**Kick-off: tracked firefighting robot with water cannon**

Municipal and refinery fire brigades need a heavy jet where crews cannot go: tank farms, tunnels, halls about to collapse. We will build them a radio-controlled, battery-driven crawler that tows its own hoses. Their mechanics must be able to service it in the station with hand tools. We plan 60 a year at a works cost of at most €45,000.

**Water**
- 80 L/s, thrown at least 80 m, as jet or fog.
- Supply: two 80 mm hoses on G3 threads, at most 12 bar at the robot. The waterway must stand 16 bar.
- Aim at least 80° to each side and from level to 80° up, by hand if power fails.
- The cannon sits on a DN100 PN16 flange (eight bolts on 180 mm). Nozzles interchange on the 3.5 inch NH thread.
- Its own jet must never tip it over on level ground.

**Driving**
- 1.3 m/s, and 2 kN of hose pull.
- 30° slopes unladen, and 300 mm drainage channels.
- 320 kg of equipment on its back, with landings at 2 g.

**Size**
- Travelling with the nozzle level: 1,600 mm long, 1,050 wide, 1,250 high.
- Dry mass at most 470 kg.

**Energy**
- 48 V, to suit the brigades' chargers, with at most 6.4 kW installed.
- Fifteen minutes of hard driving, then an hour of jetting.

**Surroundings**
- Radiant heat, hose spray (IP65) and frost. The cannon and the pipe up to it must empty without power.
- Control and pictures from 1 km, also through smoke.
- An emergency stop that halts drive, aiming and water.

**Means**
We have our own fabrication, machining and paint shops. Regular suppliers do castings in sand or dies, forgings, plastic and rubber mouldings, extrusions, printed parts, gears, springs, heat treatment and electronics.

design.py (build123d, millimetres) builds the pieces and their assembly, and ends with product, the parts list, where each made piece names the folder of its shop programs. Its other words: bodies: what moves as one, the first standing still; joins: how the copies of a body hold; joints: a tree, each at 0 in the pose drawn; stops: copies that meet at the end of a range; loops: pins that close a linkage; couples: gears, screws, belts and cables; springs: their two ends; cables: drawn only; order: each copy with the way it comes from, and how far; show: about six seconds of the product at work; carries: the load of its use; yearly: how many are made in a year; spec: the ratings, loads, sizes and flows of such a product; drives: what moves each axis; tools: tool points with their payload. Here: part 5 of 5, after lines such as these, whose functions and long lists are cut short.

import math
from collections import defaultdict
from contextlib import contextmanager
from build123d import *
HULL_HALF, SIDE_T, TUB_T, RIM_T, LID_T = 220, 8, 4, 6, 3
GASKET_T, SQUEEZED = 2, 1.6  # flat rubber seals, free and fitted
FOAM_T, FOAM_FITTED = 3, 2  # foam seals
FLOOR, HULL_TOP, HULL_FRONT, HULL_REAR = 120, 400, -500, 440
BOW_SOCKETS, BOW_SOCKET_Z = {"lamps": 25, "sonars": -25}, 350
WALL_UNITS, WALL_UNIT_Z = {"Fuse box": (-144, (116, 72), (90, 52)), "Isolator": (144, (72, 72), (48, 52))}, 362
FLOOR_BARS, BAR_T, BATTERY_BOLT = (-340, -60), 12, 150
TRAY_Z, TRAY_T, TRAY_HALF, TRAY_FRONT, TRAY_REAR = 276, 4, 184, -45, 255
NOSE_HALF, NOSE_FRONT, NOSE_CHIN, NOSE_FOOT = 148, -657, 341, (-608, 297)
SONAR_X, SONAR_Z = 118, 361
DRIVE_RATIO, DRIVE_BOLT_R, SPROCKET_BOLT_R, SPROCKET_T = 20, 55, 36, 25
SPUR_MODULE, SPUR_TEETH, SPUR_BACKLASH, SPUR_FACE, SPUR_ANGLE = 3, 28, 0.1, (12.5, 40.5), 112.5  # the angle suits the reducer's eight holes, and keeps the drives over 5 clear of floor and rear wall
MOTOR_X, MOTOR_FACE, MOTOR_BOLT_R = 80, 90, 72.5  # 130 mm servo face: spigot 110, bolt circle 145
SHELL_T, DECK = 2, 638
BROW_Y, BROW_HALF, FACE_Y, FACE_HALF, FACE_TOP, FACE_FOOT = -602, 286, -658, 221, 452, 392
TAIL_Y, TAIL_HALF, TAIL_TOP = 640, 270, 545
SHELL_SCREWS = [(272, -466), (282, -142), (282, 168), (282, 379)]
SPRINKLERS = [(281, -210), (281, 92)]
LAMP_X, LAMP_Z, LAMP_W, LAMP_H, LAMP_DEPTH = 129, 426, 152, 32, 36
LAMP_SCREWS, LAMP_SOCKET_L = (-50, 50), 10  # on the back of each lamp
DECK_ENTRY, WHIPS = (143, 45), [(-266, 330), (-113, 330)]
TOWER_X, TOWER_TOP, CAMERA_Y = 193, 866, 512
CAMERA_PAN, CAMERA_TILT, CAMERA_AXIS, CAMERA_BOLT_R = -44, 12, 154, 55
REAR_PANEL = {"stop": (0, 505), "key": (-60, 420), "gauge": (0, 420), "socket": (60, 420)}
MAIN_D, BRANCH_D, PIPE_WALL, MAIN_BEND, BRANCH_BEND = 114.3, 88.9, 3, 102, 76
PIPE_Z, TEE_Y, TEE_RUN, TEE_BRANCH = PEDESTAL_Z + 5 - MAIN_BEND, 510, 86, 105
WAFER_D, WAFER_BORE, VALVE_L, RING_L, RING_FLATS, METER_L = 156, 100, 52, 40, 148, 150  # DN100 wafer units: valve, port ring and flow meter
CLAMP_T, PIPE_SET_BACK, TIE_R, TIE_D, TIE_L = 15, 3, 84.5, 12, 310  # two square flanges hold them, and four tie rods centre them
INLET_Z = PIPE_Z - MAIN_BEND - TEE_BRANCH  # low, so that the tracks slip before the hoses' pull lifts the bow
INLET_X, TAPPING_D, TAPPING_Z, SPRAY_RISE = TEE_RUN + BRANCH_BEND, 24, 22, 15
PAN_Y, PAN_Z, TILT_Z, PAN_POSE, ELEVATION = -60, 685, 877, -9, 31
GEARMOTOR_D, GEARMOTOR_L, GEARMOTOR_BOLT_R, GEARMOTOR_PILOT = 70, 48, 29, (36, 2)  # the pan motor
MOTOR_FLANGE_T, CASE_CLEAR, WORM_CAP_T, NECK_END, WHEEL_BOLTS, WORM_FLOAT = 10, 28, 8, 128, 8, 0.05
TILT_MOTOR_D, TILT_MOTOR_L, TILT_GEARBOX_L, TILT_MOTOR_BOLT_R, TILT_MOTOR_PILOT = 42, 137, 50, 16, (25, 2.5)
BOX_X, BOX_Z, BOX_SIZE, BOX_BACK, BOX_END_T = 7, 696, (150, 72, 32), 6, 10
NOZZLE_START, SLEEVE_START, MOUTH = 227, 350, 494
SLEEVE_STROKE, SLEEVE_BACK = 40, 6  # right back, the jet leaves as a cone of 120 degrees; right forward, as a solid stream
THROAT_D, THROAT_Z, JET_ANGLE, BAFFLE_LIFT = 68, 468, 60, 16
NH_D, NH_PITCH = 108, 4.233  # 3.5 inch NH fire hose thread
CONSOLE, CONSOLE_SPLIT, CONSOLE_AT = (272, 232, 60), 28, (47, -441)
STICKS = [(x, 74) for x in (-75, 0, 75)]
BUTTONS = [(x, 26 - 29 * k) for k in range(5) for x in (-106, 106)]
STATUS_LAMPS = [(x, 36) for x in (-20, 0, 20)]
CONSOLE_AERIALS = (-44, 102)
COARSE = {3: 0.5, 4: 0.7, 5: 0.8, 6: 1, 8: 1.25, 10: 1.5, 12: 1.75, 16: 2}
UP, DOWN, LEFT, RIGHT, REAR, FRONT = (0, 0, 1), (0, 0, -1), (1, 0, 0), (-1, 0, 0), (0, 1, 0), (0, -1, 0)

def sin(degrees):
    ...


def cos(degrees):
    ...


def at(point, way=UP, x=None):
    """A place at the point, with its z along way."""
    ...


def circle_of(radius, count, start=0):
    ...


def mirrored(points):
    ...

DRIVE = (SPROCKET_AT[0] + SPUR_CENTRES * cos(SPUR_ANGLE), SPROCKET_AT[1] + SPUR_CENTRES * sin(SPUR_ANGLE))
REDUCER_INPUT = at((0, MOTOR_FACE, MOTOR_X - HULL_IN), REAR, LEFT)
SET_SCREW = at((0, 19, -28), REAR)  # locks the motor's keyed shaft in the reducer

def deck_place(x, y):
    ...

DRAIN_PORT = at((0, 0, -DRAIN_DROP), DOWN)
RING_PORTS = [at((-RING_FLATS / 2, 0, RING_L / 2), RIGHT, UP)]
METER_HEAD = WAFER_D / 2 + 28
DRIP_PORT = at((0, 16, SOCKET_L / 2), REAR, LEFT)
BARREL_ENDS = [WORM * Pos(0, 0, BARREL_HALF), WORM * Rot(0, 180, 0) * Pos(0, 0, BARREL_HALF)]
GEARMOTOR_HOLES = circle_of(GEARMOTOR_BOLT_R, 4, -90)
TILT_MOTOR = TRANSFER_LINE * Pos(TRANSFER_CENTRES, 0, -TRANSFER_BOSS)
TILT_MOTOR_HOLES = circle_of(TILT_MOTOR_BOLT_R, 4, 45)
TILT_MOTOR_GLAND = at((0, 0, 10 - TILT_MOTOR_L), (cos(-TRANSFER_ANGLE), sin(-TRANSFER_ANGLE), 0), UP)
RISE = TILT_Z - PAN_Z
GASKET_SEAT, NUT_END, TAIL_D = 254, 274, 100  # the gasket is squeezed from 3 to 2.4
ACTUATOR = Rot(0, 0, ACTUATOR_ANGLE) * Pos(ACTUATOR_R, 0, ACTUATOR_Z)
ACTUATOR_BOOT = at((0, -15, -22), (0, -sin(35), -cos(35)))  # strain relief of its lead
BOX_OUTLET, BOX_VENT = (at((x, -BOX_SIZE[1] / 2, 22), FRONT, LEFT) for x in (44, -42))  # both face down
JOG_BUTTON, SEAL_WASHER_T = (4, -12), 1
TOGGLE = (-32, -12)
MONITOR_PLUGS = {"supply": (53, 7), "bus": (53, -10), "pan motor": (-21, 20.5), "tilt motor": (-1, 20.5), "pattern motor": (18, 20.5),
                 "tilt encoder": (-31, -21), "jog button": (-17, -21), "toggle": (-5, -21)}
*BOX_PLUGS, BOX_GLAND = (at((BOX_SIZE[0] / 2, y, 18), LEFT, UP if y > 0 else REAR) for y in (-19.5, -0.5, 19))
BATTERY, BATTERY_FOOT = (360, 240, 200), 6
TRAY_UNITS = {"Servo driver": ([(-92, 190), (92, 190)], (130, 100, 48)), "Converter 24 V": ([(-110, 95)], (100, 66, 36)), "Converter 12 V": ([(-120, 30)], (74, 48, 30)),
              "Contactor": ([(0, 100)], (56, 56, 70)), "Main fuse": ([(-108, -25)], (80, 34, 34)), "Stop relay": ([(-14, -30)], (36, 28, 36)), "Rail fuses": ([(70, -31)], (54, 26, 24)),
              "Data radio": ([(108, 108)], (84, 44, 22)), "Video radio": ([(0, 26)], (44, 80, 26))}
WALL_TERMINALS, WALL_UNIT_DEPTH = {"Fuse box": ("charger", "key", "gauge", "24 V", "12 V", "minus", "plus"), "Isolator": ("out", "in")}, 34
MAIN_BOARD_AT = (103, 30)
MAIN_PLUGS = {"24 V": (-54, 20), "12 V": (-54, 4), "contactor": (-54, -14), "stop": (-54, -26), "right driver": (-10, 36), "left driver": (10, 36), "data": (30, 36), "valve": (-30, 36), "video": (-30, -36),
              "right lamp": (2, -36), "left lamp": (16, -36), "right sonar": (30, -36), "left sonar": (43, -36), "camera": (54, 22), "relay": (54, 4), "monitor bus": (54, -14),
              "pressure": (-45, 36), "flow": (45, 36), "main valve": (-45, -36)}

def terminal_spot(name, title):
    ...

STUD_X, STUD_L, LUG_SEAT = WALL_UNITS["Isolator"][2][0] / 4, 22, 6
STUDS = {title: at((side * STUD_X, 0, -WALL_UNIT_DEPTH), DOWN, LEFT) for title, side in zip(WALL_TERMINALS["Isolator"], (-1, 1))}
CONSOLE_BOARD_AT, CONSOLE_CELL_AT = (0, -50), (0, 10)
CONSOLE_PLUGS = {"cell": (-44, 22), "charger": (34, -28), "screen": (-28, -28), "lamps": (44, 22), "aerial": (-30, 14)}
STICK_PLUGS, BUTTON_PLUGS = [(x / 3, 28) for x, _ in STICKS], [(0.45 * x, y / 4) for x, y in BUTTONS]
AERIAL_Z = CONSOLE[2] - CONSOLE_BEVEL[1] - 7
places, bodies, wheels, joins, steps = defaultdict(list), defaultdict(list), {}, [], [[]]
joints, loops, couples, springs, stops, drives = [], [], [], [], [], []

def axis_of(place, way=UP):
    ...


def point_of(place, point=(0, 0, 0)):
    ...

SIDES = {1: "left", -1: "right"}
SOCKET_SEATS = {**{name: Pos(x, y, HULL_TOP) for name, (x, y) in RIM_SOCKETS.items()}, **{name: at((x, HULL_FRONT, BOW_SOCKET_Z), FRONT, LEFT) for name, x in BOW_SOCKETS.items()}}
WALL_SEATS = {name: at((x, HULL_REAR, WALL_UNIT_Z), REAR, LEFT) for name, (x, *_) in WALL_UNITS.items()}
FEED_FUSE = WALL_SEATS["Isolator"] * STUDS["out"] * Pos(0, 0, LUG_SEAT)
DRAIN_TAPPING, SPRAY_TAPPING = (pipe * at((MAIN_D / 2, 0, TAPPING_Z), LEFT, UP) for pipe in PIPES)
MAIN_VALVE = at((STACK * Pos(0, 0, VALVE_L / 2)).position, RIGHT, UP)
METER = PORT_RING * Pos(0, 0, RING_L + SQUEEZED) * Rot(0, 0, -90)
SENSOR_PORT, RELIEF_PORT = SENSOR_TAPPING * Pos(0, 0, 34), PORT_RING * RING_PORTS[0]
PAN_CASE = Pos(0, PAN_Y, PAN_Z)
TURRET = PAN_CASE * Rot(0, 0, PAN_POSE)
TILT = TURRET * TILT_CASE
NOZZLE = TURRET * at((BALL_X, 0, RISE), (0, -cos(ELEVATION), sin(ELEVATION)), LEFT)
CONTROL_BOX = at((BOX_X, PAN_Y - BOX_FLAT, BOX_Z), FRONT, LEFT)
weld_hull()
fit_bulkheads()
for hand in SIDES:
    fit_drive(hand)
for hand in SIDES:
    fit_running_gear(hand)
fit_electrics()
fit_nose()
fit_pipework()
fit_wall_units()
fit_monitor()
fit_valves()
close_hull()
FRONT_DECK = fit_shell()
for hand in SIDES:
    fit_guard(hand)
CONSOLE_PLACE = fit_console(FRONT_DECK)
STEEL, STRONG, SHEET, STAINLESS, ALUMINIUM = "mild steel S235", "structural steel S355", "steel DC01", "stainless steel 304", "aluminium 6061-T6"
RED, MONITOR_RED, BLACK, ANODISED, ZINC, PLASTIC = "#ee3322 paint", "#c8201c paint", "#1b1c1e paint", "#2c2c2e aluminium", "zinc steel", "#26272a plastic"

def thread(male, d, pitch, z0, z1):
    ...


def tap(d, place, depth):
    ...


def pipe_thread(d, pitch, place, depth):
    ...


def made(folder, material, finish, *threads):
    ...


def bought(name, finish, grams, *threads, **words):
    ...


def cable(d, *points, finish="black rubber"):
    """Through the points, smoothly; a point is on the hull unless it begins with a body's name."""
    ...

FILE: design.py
def coil(guide, radius, turns, first, last, start=UP):
    """Points of a coiled cord about the guide points, the first half on one body and the rest on the next."""
    line, count = Edge.make_spline([Vector(p) for p in guide]), 6 * turns
    points, across_line = [], Vector(start)
    for k in range(count + 1):
        way = line.tangent_at(k / count)
        across_line = (across_line - way * across_line.dot(way)).normalized()
        points.append((first if 2 * k < count else last, tuple(line.position_at(k / count) + (across_line * cos(60 * k) + way.cross(across_line) * sin(60 * k)) * radius)))
    return points


def terminal(name, title, k=0):
    """A tray unit's terminal, and the point above it from which its lead comes down."""
    spots, (_, _, h) = TRAY_UNITS[name]
    x, y = (a + b for a, b in zip(spots[k], terminal_spot(name, title)))
    return [(x, y, TRAY_Z + TRAY_T + h + z) for z in (8, 22)]


def board_plug(name):
    x, y, z = MAIN_BOARD_AT[0] + MAIN_PLUGS[name][0], MAIN_BOARD_AT[1] + MAIN_PLUGS[name][1], TRAY_Z + TRAY_T + 11.6
    return [(x, y, z), (x, y, z + 30)]


def box_plug(name):
    return on("hull", CONTROL_BOX, *[(*MONITOR_PLUGS[name], z) for z in (11.6, 24)])


def console_plug(spot, dx=0):
    return [(CONSOLE_BOARD_AT[0] + spot[0] + dx, CONSOLE_BOARD_AT[1] + spot[1], z) for z in (22, 12.6)]


def wall_terminal(name, title):
    titles = WALL_TERMINALS[name]
    x = WALL_UNITS[name][2][0] * ((titles.index(title) + 0.5) / len(titles) - 0.5)
    return [point_of(WALL_SEATS[name], (x, 0, -WALL_UNIT_DEPTH - z)) for z in (0, 16)]


def plugged(d, inside, socket, pin, outside):
    """A lead from inside the hull to a pin of a bulkhead socket, and the lead that goes on from the plug."""
    seat = lambda z: point_of(SOCKET_SEATS[socket], (*pin, z))
    return [cable(d, *inside, seat(-30), seat(-12)), cable(d, seat(44), seat(60), *outside)]


def to_bow(socket, dx, dz):
    return [(100 + 3 * dx, -110, 370 + dz), (BOW_SOCKETS[socket] + 2 * dx, -400, 362 + dz)]


def on(body, place, *points):
    return [(body, point_of(place, p)) for p in points]


BATTERY_TOP = FLOOR + TUB_T + BAR_T + BATTERY[2] + 16
PLUS, MINUS = ([(x, sum(FLOOR_BARS) / 2 + 90, BATTERY_TOP + dz) for dz in (0, 14)] for x in (-140, -90))
PANEL_LEADS = {name: [(x, y, z) for y in (TAIL_Y - depth, TAIL_Y - depth - 8)] for (name, (x, z)), depth in zip(REAR_PANEL.items(), (40, 40, 28, 28))}
# The spray valve's port, the sprinkler, and the way between them
SPRAY_HOSES = [((1, 1), SPRINKLERS[0], [(114, 286, 446), (140, 160, 444), (170, 0, 476), (178, -170, 515), (235, -225, 520)]),
               ((1, -1), mirrored(SPRINKLERS)[0], [(52, 320, 590), (-30, 318, 596), (-110, 262, 582), (-152, 170, 570), (-166, 60, 562), (-172, -60, 540), (-180, -172, 520), (-235, -225, 520)]),
               ((-1, 1), SPRINKLERS[1], [(150, 462, 462), (194, 440, 484), (200, 370, 530), (204, 270, 545), (206, 160, 545), (240, 108, 548)]),
               ((-1, -1), mirrored(SPRINKLERS)[1], [(46, 464, 580), (-50, 462, 580), (-150, 400, 564), (-196, 280, 556), (-206, 160, 556), (-240, 108, 556)])]
RED_WIRE, HOSE = "red rubber", "stainless steel"
PAN_LEAD_R = 26  # the pan motor's lead bends so at both ends
PAN_LEAD_BEND = [(PAN_LEAD_R * sin(a), PAN_LEAD_R * (1 - cos(a))) for a in range(0, 81, 20)]
MOTOR_CAP = TILT * BARREL_ENDS[0] * TILT_MOTOR * TILT_MOTOR_GLAND

MOTOR_LEADS = [(8, 160 + 9 * k, 42 - 9 * k, 200 - 12 * k) for k in (-1, 0, 1)] + [(4, 197, 46, 164), (6, 207, 60, 150)]  # diameter, place along the motor, sweep, y on the driver

# 48 V, battery (180 A, 400 A for 10 s), 250 A fuse, isolator and contactor (50 mm2): both servo drivers, 70 A each and 106 A at their cap (25 mm2).
# 48 V, 40 A fuse on the isolator's stud (10 mm2), then blade fuses, on two-core leads: charging socket 20 A; key switch 20 A, and behind it the converters, 15 and 5 A, and the gauge, 1 A.
# 24 V, 25 A converter and rail fuses: 7.5 A for the main board; 10 A through the stop relay for the monitor board, 9 A and 10.5 at peak (2.5 mm2).
# 24 V on the main board, a fuse for each lead: lamps 1.5 A each, spray valve 1, flow meter 0.5, pressure sensor 0.25, and 3 for the stop button with all that it feeds.
# 12 V, 10 A converter: main board, with a fuse for each lead: camera 2.5 A, video radio 1.5, data radio 1, sonars 0.5.
# Track motors: three phases (16 mm2 each), brake and encoder, each on its servo driver, which takes CAN from the main board.
# Monitor board: 24 V behind a 5 A fuse and CAN for the pan motor's own driver; bridges for the tilt motor (4 A) and the pattern motor (2.9 A); the tilt encoder. Pan and tilt find their stops after switching on.
# Stop button: feeds the contactor's coil, the stop relay and the main valve. Open, it cuts tracks and monitor, the brakes close and the water shuts off. The key switches all off.
# The main board reads the flow meter, the pressure behind the main valve and its own inclinometer, and throttles the main valve to what the robot can stand: see the loads.
# Every lead to a shell half has a plug, and fuse box and isolator are reached through the tail; the four sprinkler hoses stand among the cables
cables = [
    cable(12, *PLUS, (-136, -76, 376), *terminal("Main fuse", "in")[::-1], finish=RED_WIRE),
    cable(12, *terminal("Main fuse", "out"), (-60, 10, 378), (40, 150, 384), (120, 250, 378), (170, 330, 352), *on("hull", WALL_SEATS["Isolator"] * STUDS["in"], (0, 0, STUD_L + 14), (0, 0, STUD_L)), finish=RED_WIRE),
    cable(12, *on("hull", FEED_FUSE, (-14, 0, -LUG_SEAT / 2 + 3), (-34, 0, 8)), (72, 340, 350), (20, 230, 368), (-12, 130, 388), *terminal("Contactor", "in")[::-1], finish=RED_WIRE),
    *[cable(10, *terminal("Contactor", "out"), (side * 40 - 20, 118, 380), *terminal("Servo driver", "plus", k)[::-1], finish=RED_WIRE) for k, side in enumerate((-1, 1))],
    *[cable(10, *MINUS, (side * 10 - 72, -84, 380), (side * 75, 40, 382), (side * 90, 120, 372), *terminal("Servo driver", "minus", k)[::-1]) for k, side in enumerate((-1, 1))],
    cable(6, *on("hull", FEED_FUSE, (0, 0, 21), (-6, 0, 36)), (70, 356, 338), (-60, 360, 340), *wall_terminal("Fuse box", "plus")[::-1], finish=RED_WIRE),
    cable(6, *MINUS, (-66, -70, 366), (-50, 120, 366), (-80, 300, 344), *wall_terminal("Fuse box", "minus")[::-1]),
    cable(7, *wall_terminal("Fuse box", "24 V"), (-166, 290, 344), (-164, 120, 360), *terminal("Converter 24 V", "in")[::-1]),
    cable(5, *wall_terminal("Fuse box", "12 V"), (-176, 290, 352), (-174, 70, 356), *terminal("Converter 12 V", "in")[::-1]),
    cable(7, *terminal("Converter 24 V", "out"), (-40, 30, 358), (40, -16, 352), *terminal("Rail fuses", "in")[::-1]),
    cable(5, *terminal("Rail fuses", "board"), (82, 4, 346), *board_plug("24 V")[::-1]),
    cable(6, *terminal("Rail fuses", "monitor"), (24, -36, 348), *terminal("Stop relay", "in")[::-1]),
    cable(5, *terminal("Converter 12 V", "out"), (-20, 14, 346), *board_plug("12 V")[::-1]),
    cable(4, *board_plug("contactor"), (24, 50, 366), *terminal("Contactor", "coil")[::-1]),
    cable(3, *board_plug("relay"), (80, -20, 352), *terminal("Stop relay", "coil")[::-1]),
    *[cable(4, *board_plug(f"{SIDES[side]} driver"), (side * 60 + 50, 124, 358), *terminal("Servo driver", "CAN", k)[::-1]) for k, side in enumerate((-1, 1))],
    cable(4, *board_plug("data"), *terminal("Data radio", "board")[::-1]),
    cable(4, *board_plug("video"), *terminal("Video radio", "board")[::-1]),
    *[cable(d, (side * 156, y := DRIVE[0] - MOTOR_FACE - along, DRIVE[1]), (side * 172, y, DRIVE[1]), (side * 198, y + sweep, 245), (side * 198, y + sweep + 14, 300), (side * 183, end - 8, 316), (side * 157, end, 310))
      for side in SIDES for d, along, sweep, end in MOTOR_LEADS],
    # aerials, camera, valves
    *plugged(3, [*terminal("Data radio", "aerial"), (0, 200, 366), (-110, 280, 356)], "aerials", (-4, 0), [(-220, 326, 530), (*WHIPS[0], 600), (*WHIPS[0], DECK - 10)]),
    *plugged(3, [*terminal("Video radio", "aerial"), (-70, 110, 368), (-124, 274, 358)], "aerials", (4, 0), [(-122, 326, 530), (*WHIPS[1], 600), (*WHIPS[1], DECK - 10)]),
    *plugged(4, [*board_plug("valve"), (40, 130, 366), (-60, 290, 356)], "valves", (4, 4), [(-88, 342, 545), (-40, 348, 582), (70, 354, 582), *on("hull", SPRAY_TAPPING, (4, -40, 80), (0, -15, 80))]),
    *plugged(4, [*board_plug("pressure"), (30, 130, 360), (-68, 290, 352)], "valves", (4, -4), [(-92, 300, 530), (-70, 236, 570), (-10, 212, 580), (72, 196, 574), (114, 174, 527), (120, 130, 497), *on("hull", SENSOR_PORT, (40, 0, 40), (11, 0, 40))]),
    *plugged(5, [*board_plug("flow"), (110, 140, 362), (-52, 296, 364)], "valves", (-4, 4), [(-100, 330, 520), (-88, 298, 566), *on("hull", METER, (METER_HEAD - 13, -52, METER_L / 2), (METER_HEAD - 13, -32, METER_L / 2))]),
    *plugged(6, [*board_plug("main valve"), (36, 110, 372), (-76, 290, 360)], "valves", (-4, -4), [(-116, 300, 492), (-160, 236, 502), *on("hull", MAIN_VALVE, (16, 54, 172), (16, 24, 172))]),
    *plugged(9, [*board_plug("camera"), (172, 150, 362), (176, 290, 362)], "camera", (0, 0), [(172, 376, 492), (180, 424, 536), (TOWER_X, 478, 600), (TOWER_X, CAMERA_Y - 10, 700), (TOWER_X, CAMERA_Y, TOWER_TOP - 30), (TOWER_X, CAMERA_Y, TOWER_TOP + 3)]),
    # lamps and sonars
    *[lead for side in SIDES for lead in plugged(4, [*board_plug(f"{SIDES[side]} lamp"), *to_bow("lamps", 4 * side, 3)], "lamps", (4 * side, 0),
                                                 [(12 + side * 40, -574, 398), (side * (LAMP_X - 20), -580, LAMP_Z - 2), *[(side * LAMP_X, FACE_Y + LAMP_DEPTH - 4 + LAMP_SOCKET_L + y, LAMP_Z) for y in (14, 0)]])],
    *[lead for side in SIDES for lead in plugged(3, [*board_plug(f"{SIDES[side]} sonar"), *to_bow("sonars", 4 * side, -3)], "sonars", (4 * side, 0),
                                                 [(side * 70, -586, 346), *[(side * SONAR_X, NOSE_FRONT + y, SONAR_Z) for y in (50, 30)]])],
    # rear panel
    *plugged(4, [*board_plug("stop"), (36, 130, 372), (-60, 260, 366), (-116, 336, 354)], "panel", (0, 5.5), [(-110, 450, 550), (-40, 560, 550), *PANEL_LEADS["stop"][::-1]]),
    *plugged(7, [*wall_terminal("Fuse box", "key"), (-156, 366, 346)], "panel", (4, 0), [(-126, 410, 486), (-100, 500, 450), (-72, 566, 424), *PANEL_LEADS["key"][::-1]]),
    *plugged(3, wall_terminal("Fuse box", "gauge"), "panel", (0, -5.5), [(-116, 410, 496), (-88, 500, 470), (-40, 578, 440), *PANEL_LEADS["gauge"][::-1]]),
    *plugged(8, [*wall_terminal("Fuse box", "charger"), (-168, 362, 344)], "panel", (-4, 0), [(-130, 420, 510), (-70, 520, 510), (10, 568, 474), (56, 584, 432), *PANEL_LEADS["socket"][::-1]]),
    # monitor: supply and CAN loop from the deck to the control box
    *plugged(9, [*terminal("Stop relay", "out"), (90, -10, 364), (152, 150, 366), (140, 270, 356)], "monitor", (-3.5, 0),
             [(136, 270, 494), (138, 130, 496), (144, 72, 580), (DECK_ENTRY[0] - 2, DECK_ENTRY[1] + 2, 625), (DECK_ENTRY[0] - 2, DECK_ENTRY[1] + 2, 655), (180, 25, 722), (197, -25, 756), (180, -75, 738),
              (168, -110, 702), (152, -155, 692), *on("hull", CONTROL_BOX * BOX_PLUGS[1], (0, 0, 40), (0, 0, 20))]),
    cable(4, *on("hull", CONTROL_BOX * BOX_PLUGS[1], (0, 0, 20), (0, 0, -11)), *box_plug("supply")[::-1]),
    cable(3, *on("hull", CONTROL_BOX * BOX_PLUGS[0], (0, 0, 20), (0, 0, -11)), *box_plug("bus")[::-1]),
    cable(2, *box_plug("jog button"), *on("hull", CONTROL_BOX, (0, -14, 23), (*JOG_BUTTON, BOX_SIZE[2] + FOAM_FITTED - 6))),
    cable(2, *box_plug("toggle"), *on("hull", CONTROL_BOX, (-20, -15, 20), (*TOGGLE, BOX_SIZE[2] + FOAM_FITTED - 9))),
    cable(5, *box_plug("pan motor"), *on("hull", CONTROL_BOX, (-8, 8, 27), (26, 0, 26)), *on("hull", CONTROL_BOX * BOX_OUTLET, (0, 0, -12), (0, 0, -4))),
    *[cable(3, *box_plug(name), *on("hull", CONTROL_BOX, *route, (48, 19, 27)), *on("hull", CONTROL_BOX * BOX_GLAND, (0, 0, -20), (0, 0, -13)))
      for name, *route in (("tilt motor", (8, 16, 28)), ("tilt encoder", (-22, -20, 27), (-14, 6, 28)), ("pattern motor", (26, 21, 28)))],
    *plugged(5, [*board_plug("monitor bus"), (162, 150, 372), (152, 270, 362)], "monitor", (5, 0),
             [(147, 270, 494), (150, 130, 496), (156, 70, 580), (DECK_ENTRY[0] + 6, DECK_ENTRY[1] - 3, 625), (DECK_ENTRY[0] + 6, DECK_ENTRY[1] - 3, 650), (180, 40, 668), (205, 22, 665), (190, -70, 655),
              (150, -155, 648), *on("hull", CONTROL_BOX * BOX_PLUGS[0], (0, 0, 40), (0, 0, 20))]),
    cable(8, *on("hull", CONTROL_BOX * BOX_OUTLET * Rot(0, 0, 30), (0, 0, -4), *[(aside, 0, ahead - 2) for ahead, aside in PAN_LEAD_BEND[1:]]),
          (92, PAN_Y - 128, 636), (114, PAN_Y - 115, 641), (126, PAN_Y - 80, 648), (130, PAN_Y - 40, 655), (135, PAN_Y + 54, 661),
          *on("hull", PAN_CASE * BARREL_ENDS[0] * Rot(0, 0, 45), *[(GEARMOTOR_D / 2 + ahead, 0, MOTOR_FLANGE_T + GEARMOTOR_L / 2 - aside) for ahead, aside in PAN_LEAD_BEND[::-1]])),
    cable(10, *on("hull", CONTROL_BOX * BOX_GLAND, (0, 0, -13), (0, 0, 12), (0, 0, 24), (0, 0, 40)), *coil([(144, -170, 742), (146, -180, 770), (108, -186, 778), (64, -176, 776)], 16, 9, "hull", "turret", (0.4, 0.4, -1)),
          *on("turret", TURRET, (34, -88, 96), (-26, -72, 94), (-74, -20, 88), (-66, 56, 86), (-34, 140, 104), (-6, 182, 170), (4, 184, 226)), *on("turret", MOTOR_CAP, (0, 0, 46), (0, 0, TILT_MOTOR_D / 2 + 6))),
    cable(6, *on("turret", MOTOR_CAP, (0, 0, -TILT_MOTOR_D / 2 - 6)), *on("turret", TURRET, (12, 68, RISE + 72), (30, 34, RISE + 88), (35, -14, RISE + 93)),
          *coil([(28, -128, 969), (36, -178, 980), (33, -222, 990)], 10, 9, "turret", "barrel"), *on("barrel", NOZZLE * ACTUATOR * ACTUATOR_BOOT, (0, 0, 32), (0, 0, 18))),
    # cooling water
    *[cable(8, *on("hull", SPRAY_TAPPING * Pos(0, 0, SQUEEZED), (u * 24, v * 24, 47), (u * 45, v * 45, 47)), *route, *on("hull", deck_place(*spot), (0, 0, -50), (0, 0, -10)), finish=HOSE)
      for (u, v), spot, route in SPRAY_HOSES],
    # console
    *[cable(2, *on("hull", CONSOLE_PLACE, *route)) for route in (
        *[[(-55, 10 + dy, 13), (-66 - dy, 0, 16), (-58 - dy, -20, 26), *console_plug(CONSOLE_PLUGS["cell"], -dy / 2)] for dy in (-2.5, 2.5)],
        [(-28, -78, CONSOLE[2] - 11.5), *console_plug(CONSOLE_PLUGS["screen"])], [(41, -104, 18), (41, -94, 24), *console_plug(CONSOLE_PLUGS["charger"])],
        *[[(x, y, CONSOLE[2] - 26), (x, y - 10, 26), (x / 2, 38, 29), (x / 3, -12, 30), *console_plug(plug)] for (x, y), plug in zip(STICKS, STICK_PLUGS)],
        *[[(x, y, CONSOLE[2] - 22), (0.85 * x, y, 28), (0.62 * x, -50 + y / 4, 29), *console_plug(plug)] for (x, y), plug in zip(BUTTONS, BUTTON_PLUGS)],
        *[[(x, y, CONSOLE[2] - 10), (x, y - 15, 38), (x / 2 + 30, -14, 35), *console_plug(CONSOLE_PLUGS["lamps"])] for x, y in STATUS_LAMPS],
        [(CONSOLE_AERIALS[0], 106, AERIAL_Z), (-40, 60, 28), (-34, 30, 30), (-32, -14, 32), *console_plug(CONSOLE_PLUGS["aerial"])],
        [(CONSOLE_AERIALS[1], 106, AERIAL_Z), (106, 98, 28), (108, 50, 26), (72, 30, 32), (62, -10, 38), (60, -20, CONSOLE[2] - 11.5)])],
]

product = {
    "name": "Tracked firefighting robot with an 80 L/s monitor",
    "yearly": 60,
    "pieces": {
        "Hull tub": made("hull_tub", STEEL, BLACK),
        "Hull side": made("hull_side", STRONG, BLACK),
        "Hull rim": made("hull_rim", STEEL, BLACK),
        "Floor bar": made("floor_bar", STEEL, BLACK),
        "Tray lug": made("tray_lug", STEEL, BLACK),
        "Nut bar": made("nut_bar", STEEL, BLACK),
        "Damper boss": made("damper_boss", STRONG, BLACK),
        "Tow lug": made("tow_lug", STEEL, BLACK),
        "Pedestal cleat": made("pedestal_cleat", STEEL, BLACK),
        "Hull lid": made("hull_lid", STEEL, BLACK),
        "Track frame left": made("track_frame_left", STEEL, BLACK),
        "Track frame right": made("track_frame_right", STEEL, BLACK),
        "Guard bracket": made("guard_bracket", STEEL, BLACK),
        "Nose box": made("nose_box", STEEL, RED),
        "Nose cheek left": made("nose_cheek_left", STEEL, RED),
        "Nose cheek right": made("nose_cheek_right", STEEL, RED),
        "Guard left": made("guard_left", STEEL, RED),
        "Guard right": made("guard_right", STEEL, RED),
        "Lamp bar": made("lamp_bar", STEEL, RED),
        "Deck rib": made("deck_rib", STEEL, RED),
        "Deck beam": made("deck_beam", STEEL, RED),
        "Tower cap": made("tower_cap", STEEL, RED),
        "Front deck": made("front_deck", SHEET, RED),
        "Hump": made("hump", SHEET, RED),
        "Front side left": made("front_side_left", SHEET, RED),
        "Front side right": made("front_side_right", SHEET, RED),
        "Waist left": made("waist_left", SHEET, RED),
        "Waist right": made("waist_right", SHEET, RED),
        "Rear deck": made("rear_deck", SHEET, RED),
        "Tail": made("tail", SHEET, RED),
        "Tower front": made("tower_front", SHEET, RED),
        "Tower back": made("tower_back", SHEET, RED),
        "Lid gasket": made("lid_gasket", "foam", "black rubber"),
        "Flange gasket": made("flange_gasket", "rubber EPDM", "black rubber"),
        "Wafer gasket": made("wafer_gasket", "rubber EPDM", "black rubber"),
        "Control gasket": made("control_gasket", "foam", "black rubber"),
        "Console gasket": made("console_gasket", "foam", "black rubber"),
        "Screen gasket": made("screen_gasket", "foam", "black rubber"),
        "Tray": made("tray", "aluminium 5052-H32", "aluminium"),
        "Tension lug": made("tension_lug", STRONG, BLACK),
        "Idler plate": made("idler_plate", STRONG, BLACK),
        "Bow brace": made("bow_brace", STRONG, BLACK),
        "Shell post": made("shell_post", STRONG, BLACK),
        "Front post": made("front_post", STRONG, BLACK),
        "Swing arm": made("swing_arm", STRONG, BLACK),
        "Arm hub": made("arm_hub", STRONG, BLACK),
        "Output housing": made("output_housing", ALUMINIUM, ANODISED),
        "Wheel axle": made("wheel_axle", "alloy steel 42CrMo4", ZINC),
        "Stub axle": made("stub_axle", "alloy steel 42CrMo4", ZINC),
        "Idler axle": made("idler_axle", "alloy steel 42CrMo4", ZINC),
        "Pivot pin": made("pivot_pin", "alloy steel 42CrMo4", ZINC),
        "Pivot cap": made("pivot_cap", STRONG, ZINC),
        "Frame post": made("frame_post", STEEL, ZINC),
        "Distance tube": made("distance_tube", STEEL, ZINC),
        "Axle spacer": made("axle_spacer", STEEL, ZINC),
        "Bearing shield": made("bearing_shield", "steel C45", ZINC),
        "Pilot ring": made("pilot_ring", STEEL, ZINC),
        "Road wheel": made("road_wheel", ALUMINIUM, "#77797a aluminium"),
        "Idler": made("idler", ALUMINIUM, "#77797a aluminium"),
        "Sprocket drum": made("sprocket_drum", ALUMINIUM, "aluminium"),
        "Output shaft": made("output_shaft", "alloy steel 42CrMo4", "blackened steel", thread(True, 40, 1.5, 1, SPUR_FACE[0] - 1)),
        "Output gear": made("output_gear", "alloy steel 42CrMo4", "steel"),
        "Pinion shaft": made("pinion_shaft", "alloy steel 42CrMo4", "steel"),
        "Sprocket": made("sprocket", "steel C45", "blackened steel"),
        "Front pipe": made("front_pipe", STAINLESS, "stainless steel"),
        "Main pipe": made("main_pipe", STAINLESS, "stainless steel"),
        "Pipe flange": made("pipe_flange", STAINLESS, "stainless steel"),
        "Port ring": made("port_ring", STAINLESS, "stainless steel", *[pipe_thread(20.96, 1.814, port, 16) for port in RING_PORTS]),
        "Pipe foot": made("pipe_foot", STAINLESS, "stainless steel"),
        "Pedestal": made("pedestal", STAINLESS, "stainless steel"),
        "Worm cap": made("worm_cap", ALUMINIUM, MONITOR_RED),
        "Motor flange": made("motor_flange", ALUMINIUM, MONITOR_RED),
        "Transfer case": made("transfer_case", ALUMINIUM, MONITOR_RED),
        "Transfer lid": made("transfer_lid", "aluminium 5052-H32", MONITOR_RED),
        "Transfer gear": made("transfer_gear", "steel C45", "steel"),
        "Transfer pinion": made("transfer_pinion", "steel C45", "steel"),
        "Spring seat": made("spring_seat", STAINLESS, "stainless steel"),
        "Nozzle stem": made("nozzle_stem", STAINLESS, "stainless steel"),
        "Pan worm": made("pan_worm", "stainless steel 420", "stainless steel"),
        "Tilt worm": made("tilt_worm", "stainless steel 420", "stainless steel"),
        "Tapping boss": made("tapping_boss", STAINLESS, "stainless steel", thread(False, 20.96, 1.814, 18, 34)),
        "Drain socket": made("drain_socket", STAINLESS, "stainless steel", pipe_thread(13.16, 1.337, DRIP_PORT, 9)),
        "Inlet socket": made("inlet_socket", STAINLESS, "stainless steel", thread(False, 87.88, 2.309, 28, 50)),
        "Swivel spigot": made("swivel_spigot", STAINLESS, "stainless steel", thread(True, 98, 1.5, 38.5, 44)),
        "Lock ring": made("lock_ring", "phosphor bronze", "bronze", thread(False, 98, 1.5, 0, 8)),
        "Seal liner": made("seal_liner", STAINLESS, "stainless steel"),
        "Worm wheel": made("worm_wheel", "phosphor bronze", "bronze"),
        "Spider": made("spider", "phosphor bronze", "bronze"),
        "Monitor base": made("monitor_base", ALUMINIUM, MONITOR_RED),
        "Gear case": made("gear_case", ALUMINIUM, MONITOR_RED),
        "Outlet": made("outlet", ALUMINIUM, MONITOR_RED, thread(True, NH_D, NH_PITCH, NOZZLE_START + 5, GASKET_SEAT - 2.4)),
        "Waterway": made("waterway", "aluminium A356", MONITOR_RED),
        "Ball elbow": made("ball_elbow", "aluminium A356", MONITOR_RED),
        "Nozzle body": made("nozzle_body", ALUMINIUM, ANODISED),
        "Swivel nut": made("swivel_nut", ALUMINIUM, ANODISED, thread(False, NH_D, NH_PITCH, NOZZLE_START, 246)),
        "Baffle": made("baffle", ALUMINIUM, ANODISED),
        "Pattern sleeve": made("pattern_sleeve", ALUMINIUM, ANODISED),
        "Baffle spring": made("baffle_spring", STAINLESS, "stainless steel"),
        "Drive cover": made("drive_cover", "PA12", "#0e0f12 paint"),
        "Console base": made("console_base", "PA12", "#0e0f12 paint"),
        "Console lid": made("console_lid", "PA12", "#0e0f12 paint"),
        "Handwheel": made("handwheel", "PA12", PLASTIC),
        "Control box": made("control_box", "PA12", BLACK),
        "Control lid": made("control_lid", "aluminium 5052-H32", BLACK),
        "Main board": made("main_board", "FR4", "green"),
        "Monitor board": made("monitor_board", "FR4", "green"),
        "Console board": made("console_board", "FR4", "green"),
        "Track": bought("endless rubber track 150 x 60 x 41, a toothed belt with steel cords, flame-retardant", "#2c2e31 rubber", 11000, material="rubber CR"),
        "Damper body": bought("coil-over shock absorber 200 mm, stroke 34, 23 N/mm, bushed eyes 16, bump rubber for 10 kN", "blackened steel", 450),
        "Damper rod": bought("coil-over shock absorber 200 mm, stroke 34, 23 N/mm, bushed eyes 16, bump rubber for 10 kN", "chrome", 220),
        "Damper spring": bought("coil-over shock absorber 200 mm, stroke 34, 23 N/mm, bushed eyes 16, bump rubber for 10 kN", BLACK, 420, material="spring steel"),
        "Pivot washer": bought("large washer ISO 7093, 10.5 x 30 x 2.5", ZINC, 12),
        "Eye washer": bought("large washer ISO 7093, 8.4 x 24 x 2", ZINC, 6),
        "Pivot bush": bought("flanged composite plain bush 30 x 34 x 16, flange 42, PTFE lined", "bronze", 30),
        "Reducer case": bought("right-angle planetary reducer 115, 20 : 1, 260 N m, hollow output 32", "#3a3d42 paint", 8000, *[tap(8, Pos(p), 15) for p in circle_of(DRIVE_BOLT_R, 8)], *[tap(8, REDUCER_INPUT * Pos(p), 16) for p in circle_of(MOTOR_BOLT_R, 4, 45)]),
        "Reducer output": bought("right-angle planetary reducer 115, 20 : 1, 260 N m, hollow output 32", "steel", 1600),
        "Reducer input": bought("right-angle planetary reducer 115, 20 : 1, 260 N m, hollow output 32", "steel", 400, tap(6, SET_SCREW * Pos(0, 0, 1), 9)),
        "Set screw": {"bought": "ISO4026 M6x8"},
        "Servo stator": bought("servo motor 130, 48 V 3 kW 3000 rpm, with spring brake and encoder", BLACK, 9500),
        "Servo rotor": bought("servo motor 130, 48 V 3 kW 3000 rpm, with spring brake and encoder", "steel", 3500),
        "Taper bearing cup": bought("taper roller bearing 30208, 40 x 80 x 19.75", "ground steel", 139),
        "Taper bearing cone": bought("taper roller bearing 30208, 40 x 80 x 19.75", "ground steel", 281),
        "Shaft seal": bought("rotary shaft seal 50 x 80 x 8, type AS, NBR", "black rubber", 45, material="rubber NBR"),
        "V-ring": bought("V-ring seal VL 160, NBR", "black rubber", 17, material="rubber NBR"),
        "Worm seal": bought("rotary shaft seal 12 x 24 x 7, type AS, NBR", "black rubber", 4, material="rubber NBR"),
        "End cover": bought("end cover seal 24 x 7, NBR", "black rubber", 4, material="rubber NBR"),
        "Bearing nut": bought("self-locking bearing nut KMK 8, M40 x 1.5", "blackened steel", 95, thread(False, 40, 1.5, 0, 11)),

        "Drive key": bought("parallel key DIN 6885 A 10 x 8 x 50", "steel", 30),
        "Gear key": bought("parallel key DIN 6885 B 12 x 8 x 28", "steel", 21),
        "Pinion bearing inner ring": bought("deep groove ball bearing 6206, 30 x 62 x 16", "ground steel", 70),
        "Pinion bearing outer ring": bought("deep groove ball bearing 6206, 30 x 62 x 16", "ground steel", 130),
        "Grease nipple": bought("grease nipple M6, DIN 71412 A, straight", ZINC, 3.1, thread(True, 6, COARSE[6], -5.5, 0)),
        "Wheel bearing inner ring": bought("sealed deep groove ball bearing 6005-2RS C3, 25 x 47 x 12", "ground steel", 28),
        "Wheel bearing outer ring": bought("sealed deep groove ball bearing 6005-2RS C3, 25 x 47 x 12", "ground steel", 52),
        "Worm bearing inner ring": bought("sealed deep groove ball bearing 6202-2RS, 15 x 35 x 11", "ground steel", 17),
        "Worm bearing outer ring": bought("sealed deep groove ball bearing 6202-2RS, 15 x 35 x 11", "ground steel", 28),
        "Swivel bearing inner ring": bought("crossed roller bearing SX011820, 100 x 125 x 13, 106 kN static", "ground steel", 190),
        "Swivel bearing outer ring": bought("crossed roller bearing SX011820, 100 x 125 x 13, 106 kN static", "ground steel", 210),
        "Wheel circlip": bought("bore circlip DIN 472 47 x 1.75", "blackened steel", 7, material="spring steel", flexible=True),
        "Snap ring": bought("round wire snap ring DIN 7993 A100, wire 3.2, stainless", "stainless steel", 19, material=STAINLESS, flexible=True),
        "Swivel seal": {"bought": "ORING 90x3", "material": "rubber NBR"},  # water on one side, the gear case's grease on the other
        "Sleeve seal": {"bought": "ORING 103x3", "material": "rubber EPDM"},
        "Guide band": bought("guide strip 9.7 x 1.5, PTFE with bronze, cut to length", "#6b4a34 plastic", 15, material="PTFE", flexible=True),
        "Nozzle gasket": bought("fire hose gasket 3.5 inch, EPDM", "black rubber", 11, material="rubber EPDM"),
        "Gearmotor case": bought("flat brushless servo gear motor 70 x 48, planetary 10 : 1, 24 V 75 W, 120 rpm 4 N m, hollow D shaft 12, encoder and CAN driver built in, IP67", PLASTIC, 560, *[tap(4, at((x, y, 0), DOWN), 9) for x, y in GEARMOTOR_HOLES]),
        "Gearmotor output": bought("flat brushless servo gear motor 70 x 48, planetary 10 : 1, 24 V 75 W, 120 rpm 4 N m, hollow D shaft 12, encoder and CAN driver built in, IP67", "steel", 90),
        "Tilt motor case": bought("planetary gear motor 42, 24 V 67 W, 110 rpm 2.7 N m, with encoder, sealed IP66", BLACK, 730, *[tap(4, Pos(p), 8) for p in TILT_MOTOR_HOLES]),
        "Tilt motor shaft": bought("planetary gear motor 42, 24 V 67 W, 110 rpm 2.7 N m, with encoder, sealed IP66", "steel", 12),
        "Actuator case": bought("linear actuator 24 V 60 W, 1500 N, 6 mm/s, stroke 40, with limit switches, IP67", "#3b3e44 paint", 1050),
        "Actuator rod": bought("linear actuator 24 V 60 W, 1500 N, 6 mm/s, stroke 40, with limit switches, IP67", "#3b3e44 paint", 120),
        "Actuator knob": bought("linear actuator 24 V 60 W, 1500 N, 6 mm/s, stroke 40, with limit switches, IP67", "stainless steel", 20),
        "Camera base": bought("pan-tilt camera 12 V 20 W, daylight and thermal, with steppers and slip ring, IP66", "#1c1e22 paint", 1200, *[tap(6, at((x, y, 0), DOWN), 12) for x, y in circle_of(CAMERA_BOLT_R, 4, 45)]),
        "Camera yoke": bought("pan-tilt camera 12 V 20 W, daylight and thermal, with steppers and slip ring, IP66", "#1c1e22 paint", 900),
        "Camera head": bought("pan-tilt camera 12 V 20 W, daylight and thermal, with steppers and slip ring, IP66", "#1c1e22 paint", 800),
        "Camera aerial": bought("pan-tilt camera 12 V 20 W, daylight and thermal, with steppers and slip ring, IP66", "#e6e6e2 plastic", 8),
        "Camera lamp glass": bought("pan-tilt camera 12 V 20 W, daylight and thermal, with steppers and slip ring, IP66", "#7c1c24 plastic", 10),
        "Camera lens": bought("pan-tilt camera 12 V 20 W, daylight and thermal, with steppers and slip ring, IP66", "#202838 plastic", 5),
        "Lamp housing": bought("LED light bar 24 V 18 W, six lamps, with M8 socket, IP67", BLACK, 260, *[tap(6, at((x, 0, 0), DOWN), 12) for x in LAMP_SCREWS]),
        "Lamp reflector": bought("LED light bar 24 V 18 W, six lamps, with M8 socket, IP67", "chrome", 40),
        "Sonar": bought("ultrasonic sensor M18, 12 V 1 W, range 2 m", PLASTIC, 30, thread(True, 18, 1, -30, 0)),
        "Sprinkler": bought("spray nozzle G1/2, 8 L/min, stainless", "stainless steel", 75, thread(True, 20.96, 1.814, -14, 0)),
        "Sealing washer G3": bought("sealing washer 88 x 104 x 2, EPDM", "black rubber", 6, material="rubber EPDM"),
        "Drain cock": bought("ball drain cock G1/2 with wing handle, 40 bar, stainless", "stainless steel", 140, thread(True, 20.96, 1.814, -14, 0)),
        "Drip valve": bought("automatic drain valve R 1/4, sprung open, shuts at 0.3 bar, 25 bar, stainless", "stainless steel", 45, thread(True, 13.16, 1.337, -8, 1)),
        "Relief valve": bought("relief valve G1/2, set to 16 bar, stainless", "stainless steel", 230, thread(True, 20.96, 1.814, -14, 0)),
        "Sealing washer G1/2": bought("sealing washer 21 x 37 x 2, EPDM", "black rubber", 2, material="rubber EPDM"),
        "Whip": bought("whip antenna 285 mm, M12 stud", PLASTIC, 50, thread(True, 12, 1, -12, 0)),
        "Deck grommet": bought("rubber grommet 30 x 22 x 2", "black rubber", 5, material="rubber EPDM"),
        "Stop button": bought("sealed emergency stop switch, red mushroom, 2 NC, IP67", "red plastic", 60, thread(True, 22, 1, -14, 0)),
        "Key switch": bought("key switch 22 mm, 48 V 20 A", "chrome", 60, thread(True, 22, 1, -14, 0)),
        "Charge gauge": bought("battery gauge 22 mm, 48 V", PLASTIC, 60, thread(True, 22, 1, -14, 0)),
        "Charging socket": bought("charging socket 22 mm with cap, 58 V 20 A", PLASTIC, 60, thread(True, 22, 1, -14, 0)),
        "Riser elbow": bought("butt-weld elbow 90 degrees 114.3 x 3, short radius", "stainless steel", 1330, material=STAINLESS),
        "Inlet elbow": bought("butt-weld elbow 90 degrees 88.9 x 3, short radius", "stainless steel", 770, material=STAINLESS),
        "Pipe tee": bought("butt-weld bullhead tee 88.9 x 88.9 x 114.3 x 3 with G1/2 drain socket", "stainless steel", 1780, pipe_thread(20.96, 1.814, DRAIN_PORT, 16), material=STAINLESS),
        "Hose inlet": bought("fire hose inlet DN80, swivel claw coupling with check valve, G3", "aluminium", 1400, thread(True, 87.88, 2.309, -20, 0)),
        "Main valve body": bought("wafer butterfly valve DN100 PN16, stainless with EPDM liner, and actuator 24 V 40 W, 50 N m, CAN, closes without power, IP67", "stainless steel", 6000, material=STAINLESS),
        "Main valve disc": bought("wafer butterfly valve DN100 PN16, stainless with EPDM liner, and actuator 24 V 40 W, 50 N m, CAN, closes without power, IP67", "stainless steel", 700),
        "Spray valve": bought("solenoid valve G1/2 with strainer and four outlets, 24 V 10 W, stainless", "stainless steel", 420, thread(True, 20.96, 1.814, -14, 0)),
        "Pressure sensor": bought("pressure sensor G1/2, 0 to 16 bar, 24 V, 4 to 20 mA, IP67", "stainless steel", 140, thread(True, 20.96, 1.814, -14, 0)),
        "Flow meter": bought("magnetic flow meter DN100 PN16, wafer, to 12 m/s, 24 V 6 W, 4 to 20 mA, stainless, IP67", "stainless steel", 5500, material=STAINLESS),
        "Battery": bought("LiFePO4 battery 48 V 60 Ah, 180 A, 400 A for 10 s, with protection board and thermistors", "#27407a paint", 32000),
        "Servo driver": bought("servo driver 48 V, 80 A, 200 A peak, CAN, brake output", "#30343a paint", 1100),
        "Converter 24 V": bought("DC-DC converter 48 V to 24 V 600 W", "aluminium", 560),
        "Converter 12 V": bought("DC-DC converter 48 V to 12 V 120 W", "aluminium", 220),
        "Contactor": bought("DC contactor 500 A, coil 24 V 4 W, with precharge", PLASTIC, 430),
        "Main fuse": bought("fuse 58 V 250 A in its holder", PLASTIC, 140),
        "Stop relay": bought("power relay 24 V 40 A, coil 24 V 2 W", PLASTIC, 45),
        "Rail fuses": bought("fuse block 32 V with cover: blade fuses 10 and 7.5 A", PLASTIC, 50),
        "Fuse box": bought("sealed panel fuse box 58 V with minus bus and lid: blade fuses 20, 20, 15, 5 and 1 A, IP67", PLASTIC, 260),
        "Isolator": bought("battery isolator 60 V 300 A, 500 A for 5 minutes, IP67", "red plastic", 280, {**tap(8, STUDS["out"] * Pos(0, 0, STUD_L), STUD_L - LUG_SEAT), "male": True}),
        "Feed fuse": bought("terminal fuse 58 V 40 A with insulated nut, for an M8 stud", PLASTIC, 25, thread(False, 8, COARSE[8], 0, 18)),
        "Data radio": bought("data radio 12 V 3 W, range 3 km", "#9a2a22 paint", 130),
        "Video radio": bought("video transmitter 12 V 8 W, range 3 km", "#30343a paint", 160),
        "Board post": bought("hexagon standoff M3 x 10, male and female", "brass", 2, thread(True, 3, 0.5, -6, 0), thread(False, 3, 0.5, 3, 10)),
        "Bulkhead socket": bought("sealed circular socket M23, keyed, with power, signal and coaxial contacts, 30 A, M25 shank, IP67", "nickel", 45, thread(True, 25, 1.5, -12, 0), thread(True, 23, 1, 4, 16)),
        "Harness plug": bought("sealed circular plug M23, keyed, with power, signal and coaxial contacts, 30 A, IP67", "nickel", 70, thread(False, 23, 1, 4, 17)),
        "Box plug": bought("sealed keyed connector, 4 poles, 13 A, M14 shank", "#8b8d8a plastic", 14, thread(True, 14, -1.5, -9, 0)),
        "Box grommet": bought("rubber grommet 13 x 8 x 3", "black rubber", 1, material="rubber EPDM"),
        "Box gland": bought("cable gland M16 x 1.5 with long thread, for 5 to 10 mm, with O-ring, IP68", PLASTIC, 7, thread(True, 16, 1.5, -BOX_END_T - 3, 0)),
        "Box gland nut": bought("lock nut M16 x 1.5", "nickel", 3, thread(False, 16, 1.5, 0, 3)),
        "Box vent": bought("drain and vent plug M12 x 1, with O-ring, IP66", PLASTIC, 3, thread(True, 12, 1, -7, 0)),
        "Bonded seal M5": bought("bonded seal M5, 5.2 x 10 x 1, stainless with EPDM lip", "stainless steel", 0.4, material=STAINLESS),
        "Bonded seal M3": bought("bonded seal M3, 3.1 x 7 x 1, stainless with EPDM lip", "stainless steel", 0.2, material=STAINLESS),
        "Jog button": bought("sealed four-way jog button 12 mm, 24 V, IP67", PLASTIC, 8, thread(True, 12, 1, -9, 0)),
        "Pattern toggle": bought("sealed toggle switch 12 mm, (on)-off-(on), 24 V", "#e6e6e2 plastic", 12, thread(True, 12, 1, -12, 0)),
        "Console socket": bought("sealed charging socket 12 mm, 12 V 3 A, IP65", "chrome", 8, thread(True, 12, 1, -12, 0)),
        "Metal button": bought("panel push button 16 mm, momentary, with O-ring, IP65", "stainless steel", 14, thread(True, 16, 1, -22, 0)),
        "Red button": bought("panel push button 16 mm, latching, with O-ring, IP65", "#c4202c plastic", 12, thread(True, 16, 1, -22, 0)),
        "Screen": bought("7 inch video display with receiver, 12 V 5 W, front sealed", "#565a72 plastic", 210),
        "Joystick body": bought("two-axis Hall joystick 46 mm, 5 V, IP65", PLASTIC, 45, thread(True, 46, 1.5, -26, 0)),
        "Joystick lever": bought("two-axis Hall joystick 46 mm, 5 V, IP65", "chrome", 12),
        "Status lamp": bought("LED indicator 6 mm, green, 2 V 10 mA", "#1f9a6c plastic", 1),
        "Console aerial": bought("swivel whip antenna 150 mm, M8 stud with O-ring", PLASTIC, 18, thread(True, 8, 0.75, -10, 0)),
        "Console cell": bought("lithium battery 11.1 V 2.6 Ah with protection board and thermistor", "#27407a plastic", 160),
        "Gland nut": bought("lock nut M25 x 1.5", "nickel", 19, thread(False, 25, 1.5, 0, 6)),
        "Sonar nut": bought("lock nut M18 x 1", "nickel", 5, thread(False, 18, 1, 0, 4)),
        "Sprinkler nut": bought("lock nut G1/2", "nickel", 14, thread(False, 20.96, 1.814, 0, 6)),
        "Panel nut M12": bought("lock nut M12 x 1", "nickel", 1, thread(False, 12, 1, 0, 3)),
        "Panel nut M16": bought("lock nut M16 x 1", "nickel", 3, thread(False, 16, 1, 0, 3)),
        "Panel nut M22": bought("lock nut M22 x 1", "nickel", 10, thread(False, 22, 1, 0, 5)),
        "Joystick nut": bought("lock nut M46 x 1.5", "nickel", 27, thread(False, 46, 1.5, 0, 5)),
        "Aerial nut": bought("lock nut M8 x 0.75", "nickel", 1, thread(False, 8, 0.75, 0, 2.5)),
        "Lock nut M16": {"bought": "ISO7040 M16"},
        "Lock nut M12": {"bought": "ISO7040 M12", "material": STAINLESS},
        "Jam nut": {"bought": "ISO4032 M12"},
        "Tension bolt": {"bought": "ISO4017 M12x80"},
        "Flange bolt": {"bought": "ISO4017 M16x35", "material": STAINLESS},
        "Tie rod": bought("stud bolt DIN 976 M12 x 310, A2-70", "stainless steel", 225, thread(True, TIE_D, COARSE[TIE_D], -TIE_L / 2, TIE_L / 2), material=STAINLESS),
        "Tie nut": {"bought": "ISO4032 M12", "material": STAINLESS},
        "Handwheel pin": bought("slotted spring pin ISO 8752 3 x 20, stainless", "stainless steel", 0.7, material=STAINLESS),
        "Stop pin": bought("hardened dowel pin ISO 8734 8 m6 x 16", "ground steel", 6),
        "Port plug": {"bought": "ISO4762 M8x10", "material": STAINLESS},
        "Pan screw M3x6": {"bought": "ISO7045 M3x6"},
        "Tapping screw": {"bought": "TAPPING 2.9x9.5"},
        "Long tapping screw": {"bought": "TAPPING 2.9x13"},
        "Cap screw M8x25": {"bought": "ISO4762 M8x25", "material": STAINLESS},
        "Cap screw M8x70": {"bought": "ISO4762 M8x70"},
        "Cap screw M8x60": {"bought": "ISO4762 M8x60"},
        "Cap screw M10x20": {"bought": "ISO4762 M10x20"},
        "Cap screw M10x50": {"bought": "ISO4762 M10x50"},
        "Cap screw M8x16": {"bought": "ISO4762 M8x16"},
        "Cap screw M4x8": {"bought": "ISO4762 M4x8", "material": STAINLESS},
        "Cap screw M6x12": {"bought": "ISO4762 M6x12", "material": STAINLESS},
        "Cap screw M6x16": {"bought": "ISO4762 M6x16", "material": STAINLESS},
        "Cap screw M10x30": {"bought": "ISO4762 M10x30"},
        "Cap screw M5x25": {"bought": "ISO4762 M5x25", "material": STAINLESS},
        "Cap screw M4x16": {"bought": "ISO4762 M4x16", "material": STAINLESS},
        "Button screw M4x16": {"bought": "ISO7380 M4x16", "material": STAINLESS},
        "Cap screw M8x20": {"bought": "ISO4762 M8x20", "material": STAINLESS},
        "Button screw M5x10": {"bought": "ISO7380 M5x10", "material": STAINLESS},
        "Cap screw M8x30": {"bought": "ISO4762 M8x30", "material": STAINLESS},
        "Cap screw M5x10": {"bought": "ISO4762 M5x10", "material": STAINLESS},
        "Button screw M5x12": {"bought": "ISO7380 M5x12", "material": STAINLESS},
        "Button screw M6x10": {"bought": "ISO7380 M6x10", "material": STAINLESS},
        "Button screw M6x50": {"bought": "ISO7380 M6x50", "material": STAINLESS},
    },
    "bodies": dict(bodies),
    "joins": joins,
    "joints": joints,
    "loops": loops,
    "couples": couples,
    "springs": springs,
    "stops": stops,
    "drives": drives,
    "cables": cables,
    "order": steps[0],
    "tools": [{"on": "Nozzle body-1", "at": point_of(NOZZLE, (0, 0, THROAT_Z)), "payload_kg": 3},  # the water in the barrel, taken at its end
              {"on": "Rear deck-1", "at": (0, SHELL_SCREWS[2][1], DECK + SHELL_T), "payload_kg": 320}],
    "carries": [{"on": ["Rear deck-1", "Front deck-1"], "newtons": 3140}],
    "show": [{"move": {"left track": 360, "right track": 360, "camera pan": 44}, "seconds": 1.6},
             {"move": {"pan": 55, "tilt": 35, "camera pan": 100, "camera tilt": 30}, "seconds": 1.3},
             {"move": {"main valve": 90, "pattern": SLEEVE_STROKE - SLEEVE_BACK, "baffle": BAFFLE_LIFT}, "seconds": 0.8},
             {"move": {"pan": -45, "tilt": 12, "camera pan": -10, "camera tilt": 10}, "seconds": 1.6},
             {"move": {"main valve": 0, "pattern": 0, "baffle": 0}, "seconds": 0.5},
             {"move": {"pan": 0, "tilt": -20, "camera pan": 0, "camera tilt": -15}, "seconds": 0.9}],
    "spec": {"grams": 385000, "volts": 48, "watts": 6400,
             "mates": [["Monitor base-1", "PCD 180"], ["Inlet socket-1", "G3"], ["Inlet socket-2", "G3"]],
             # At 385 kg the weight rights 1,386 N m about the sprockets and 1,590 about a track's edge; the jet's lever is 877 mm when level, and 380 at 40 degrees.
             # Limits: 30 L/s level, 40 from 20 degrees, 50 from 30, 70 from 40 and 80 from 45; half of that while driving, and less on a slope or above 6 bar at the nozzle, which is the sensor's reading less the monitor's loss.
             # Nothing overrides this: the nozzle comes down only as the flow falls, the tracks start only once it has halved, the level limit holds until tilt has found its stop, and a dead meter or sensor shuts the valve.
             "loads": [{"on": "Nozzle body-1", "newtons": 3500, "way": axis_of(NOZZLE, DOWN), "at": point_of(NOZZLE, (0, 0, THROAT_Z))},  # the jet's recoil: 80 L/s at 10 bar
                       *[{"in": f"{name}-1", "bar": 16} for name in ("Front pipe", "Waterway", "Ball elbow")]],
             "flows": [{"of": "water", "bar": 12, "in": (INLET_X, TEE_Y + BRANCH_BEND + 90, INLET_Z), "out": point_of(NOZZLE, (48, 0, MOUTH - 6)),
                        "open": {"main valve": 90, "baffle": BAFFLE_LIFT}, "shut": {"main valve": 0}}]},
}
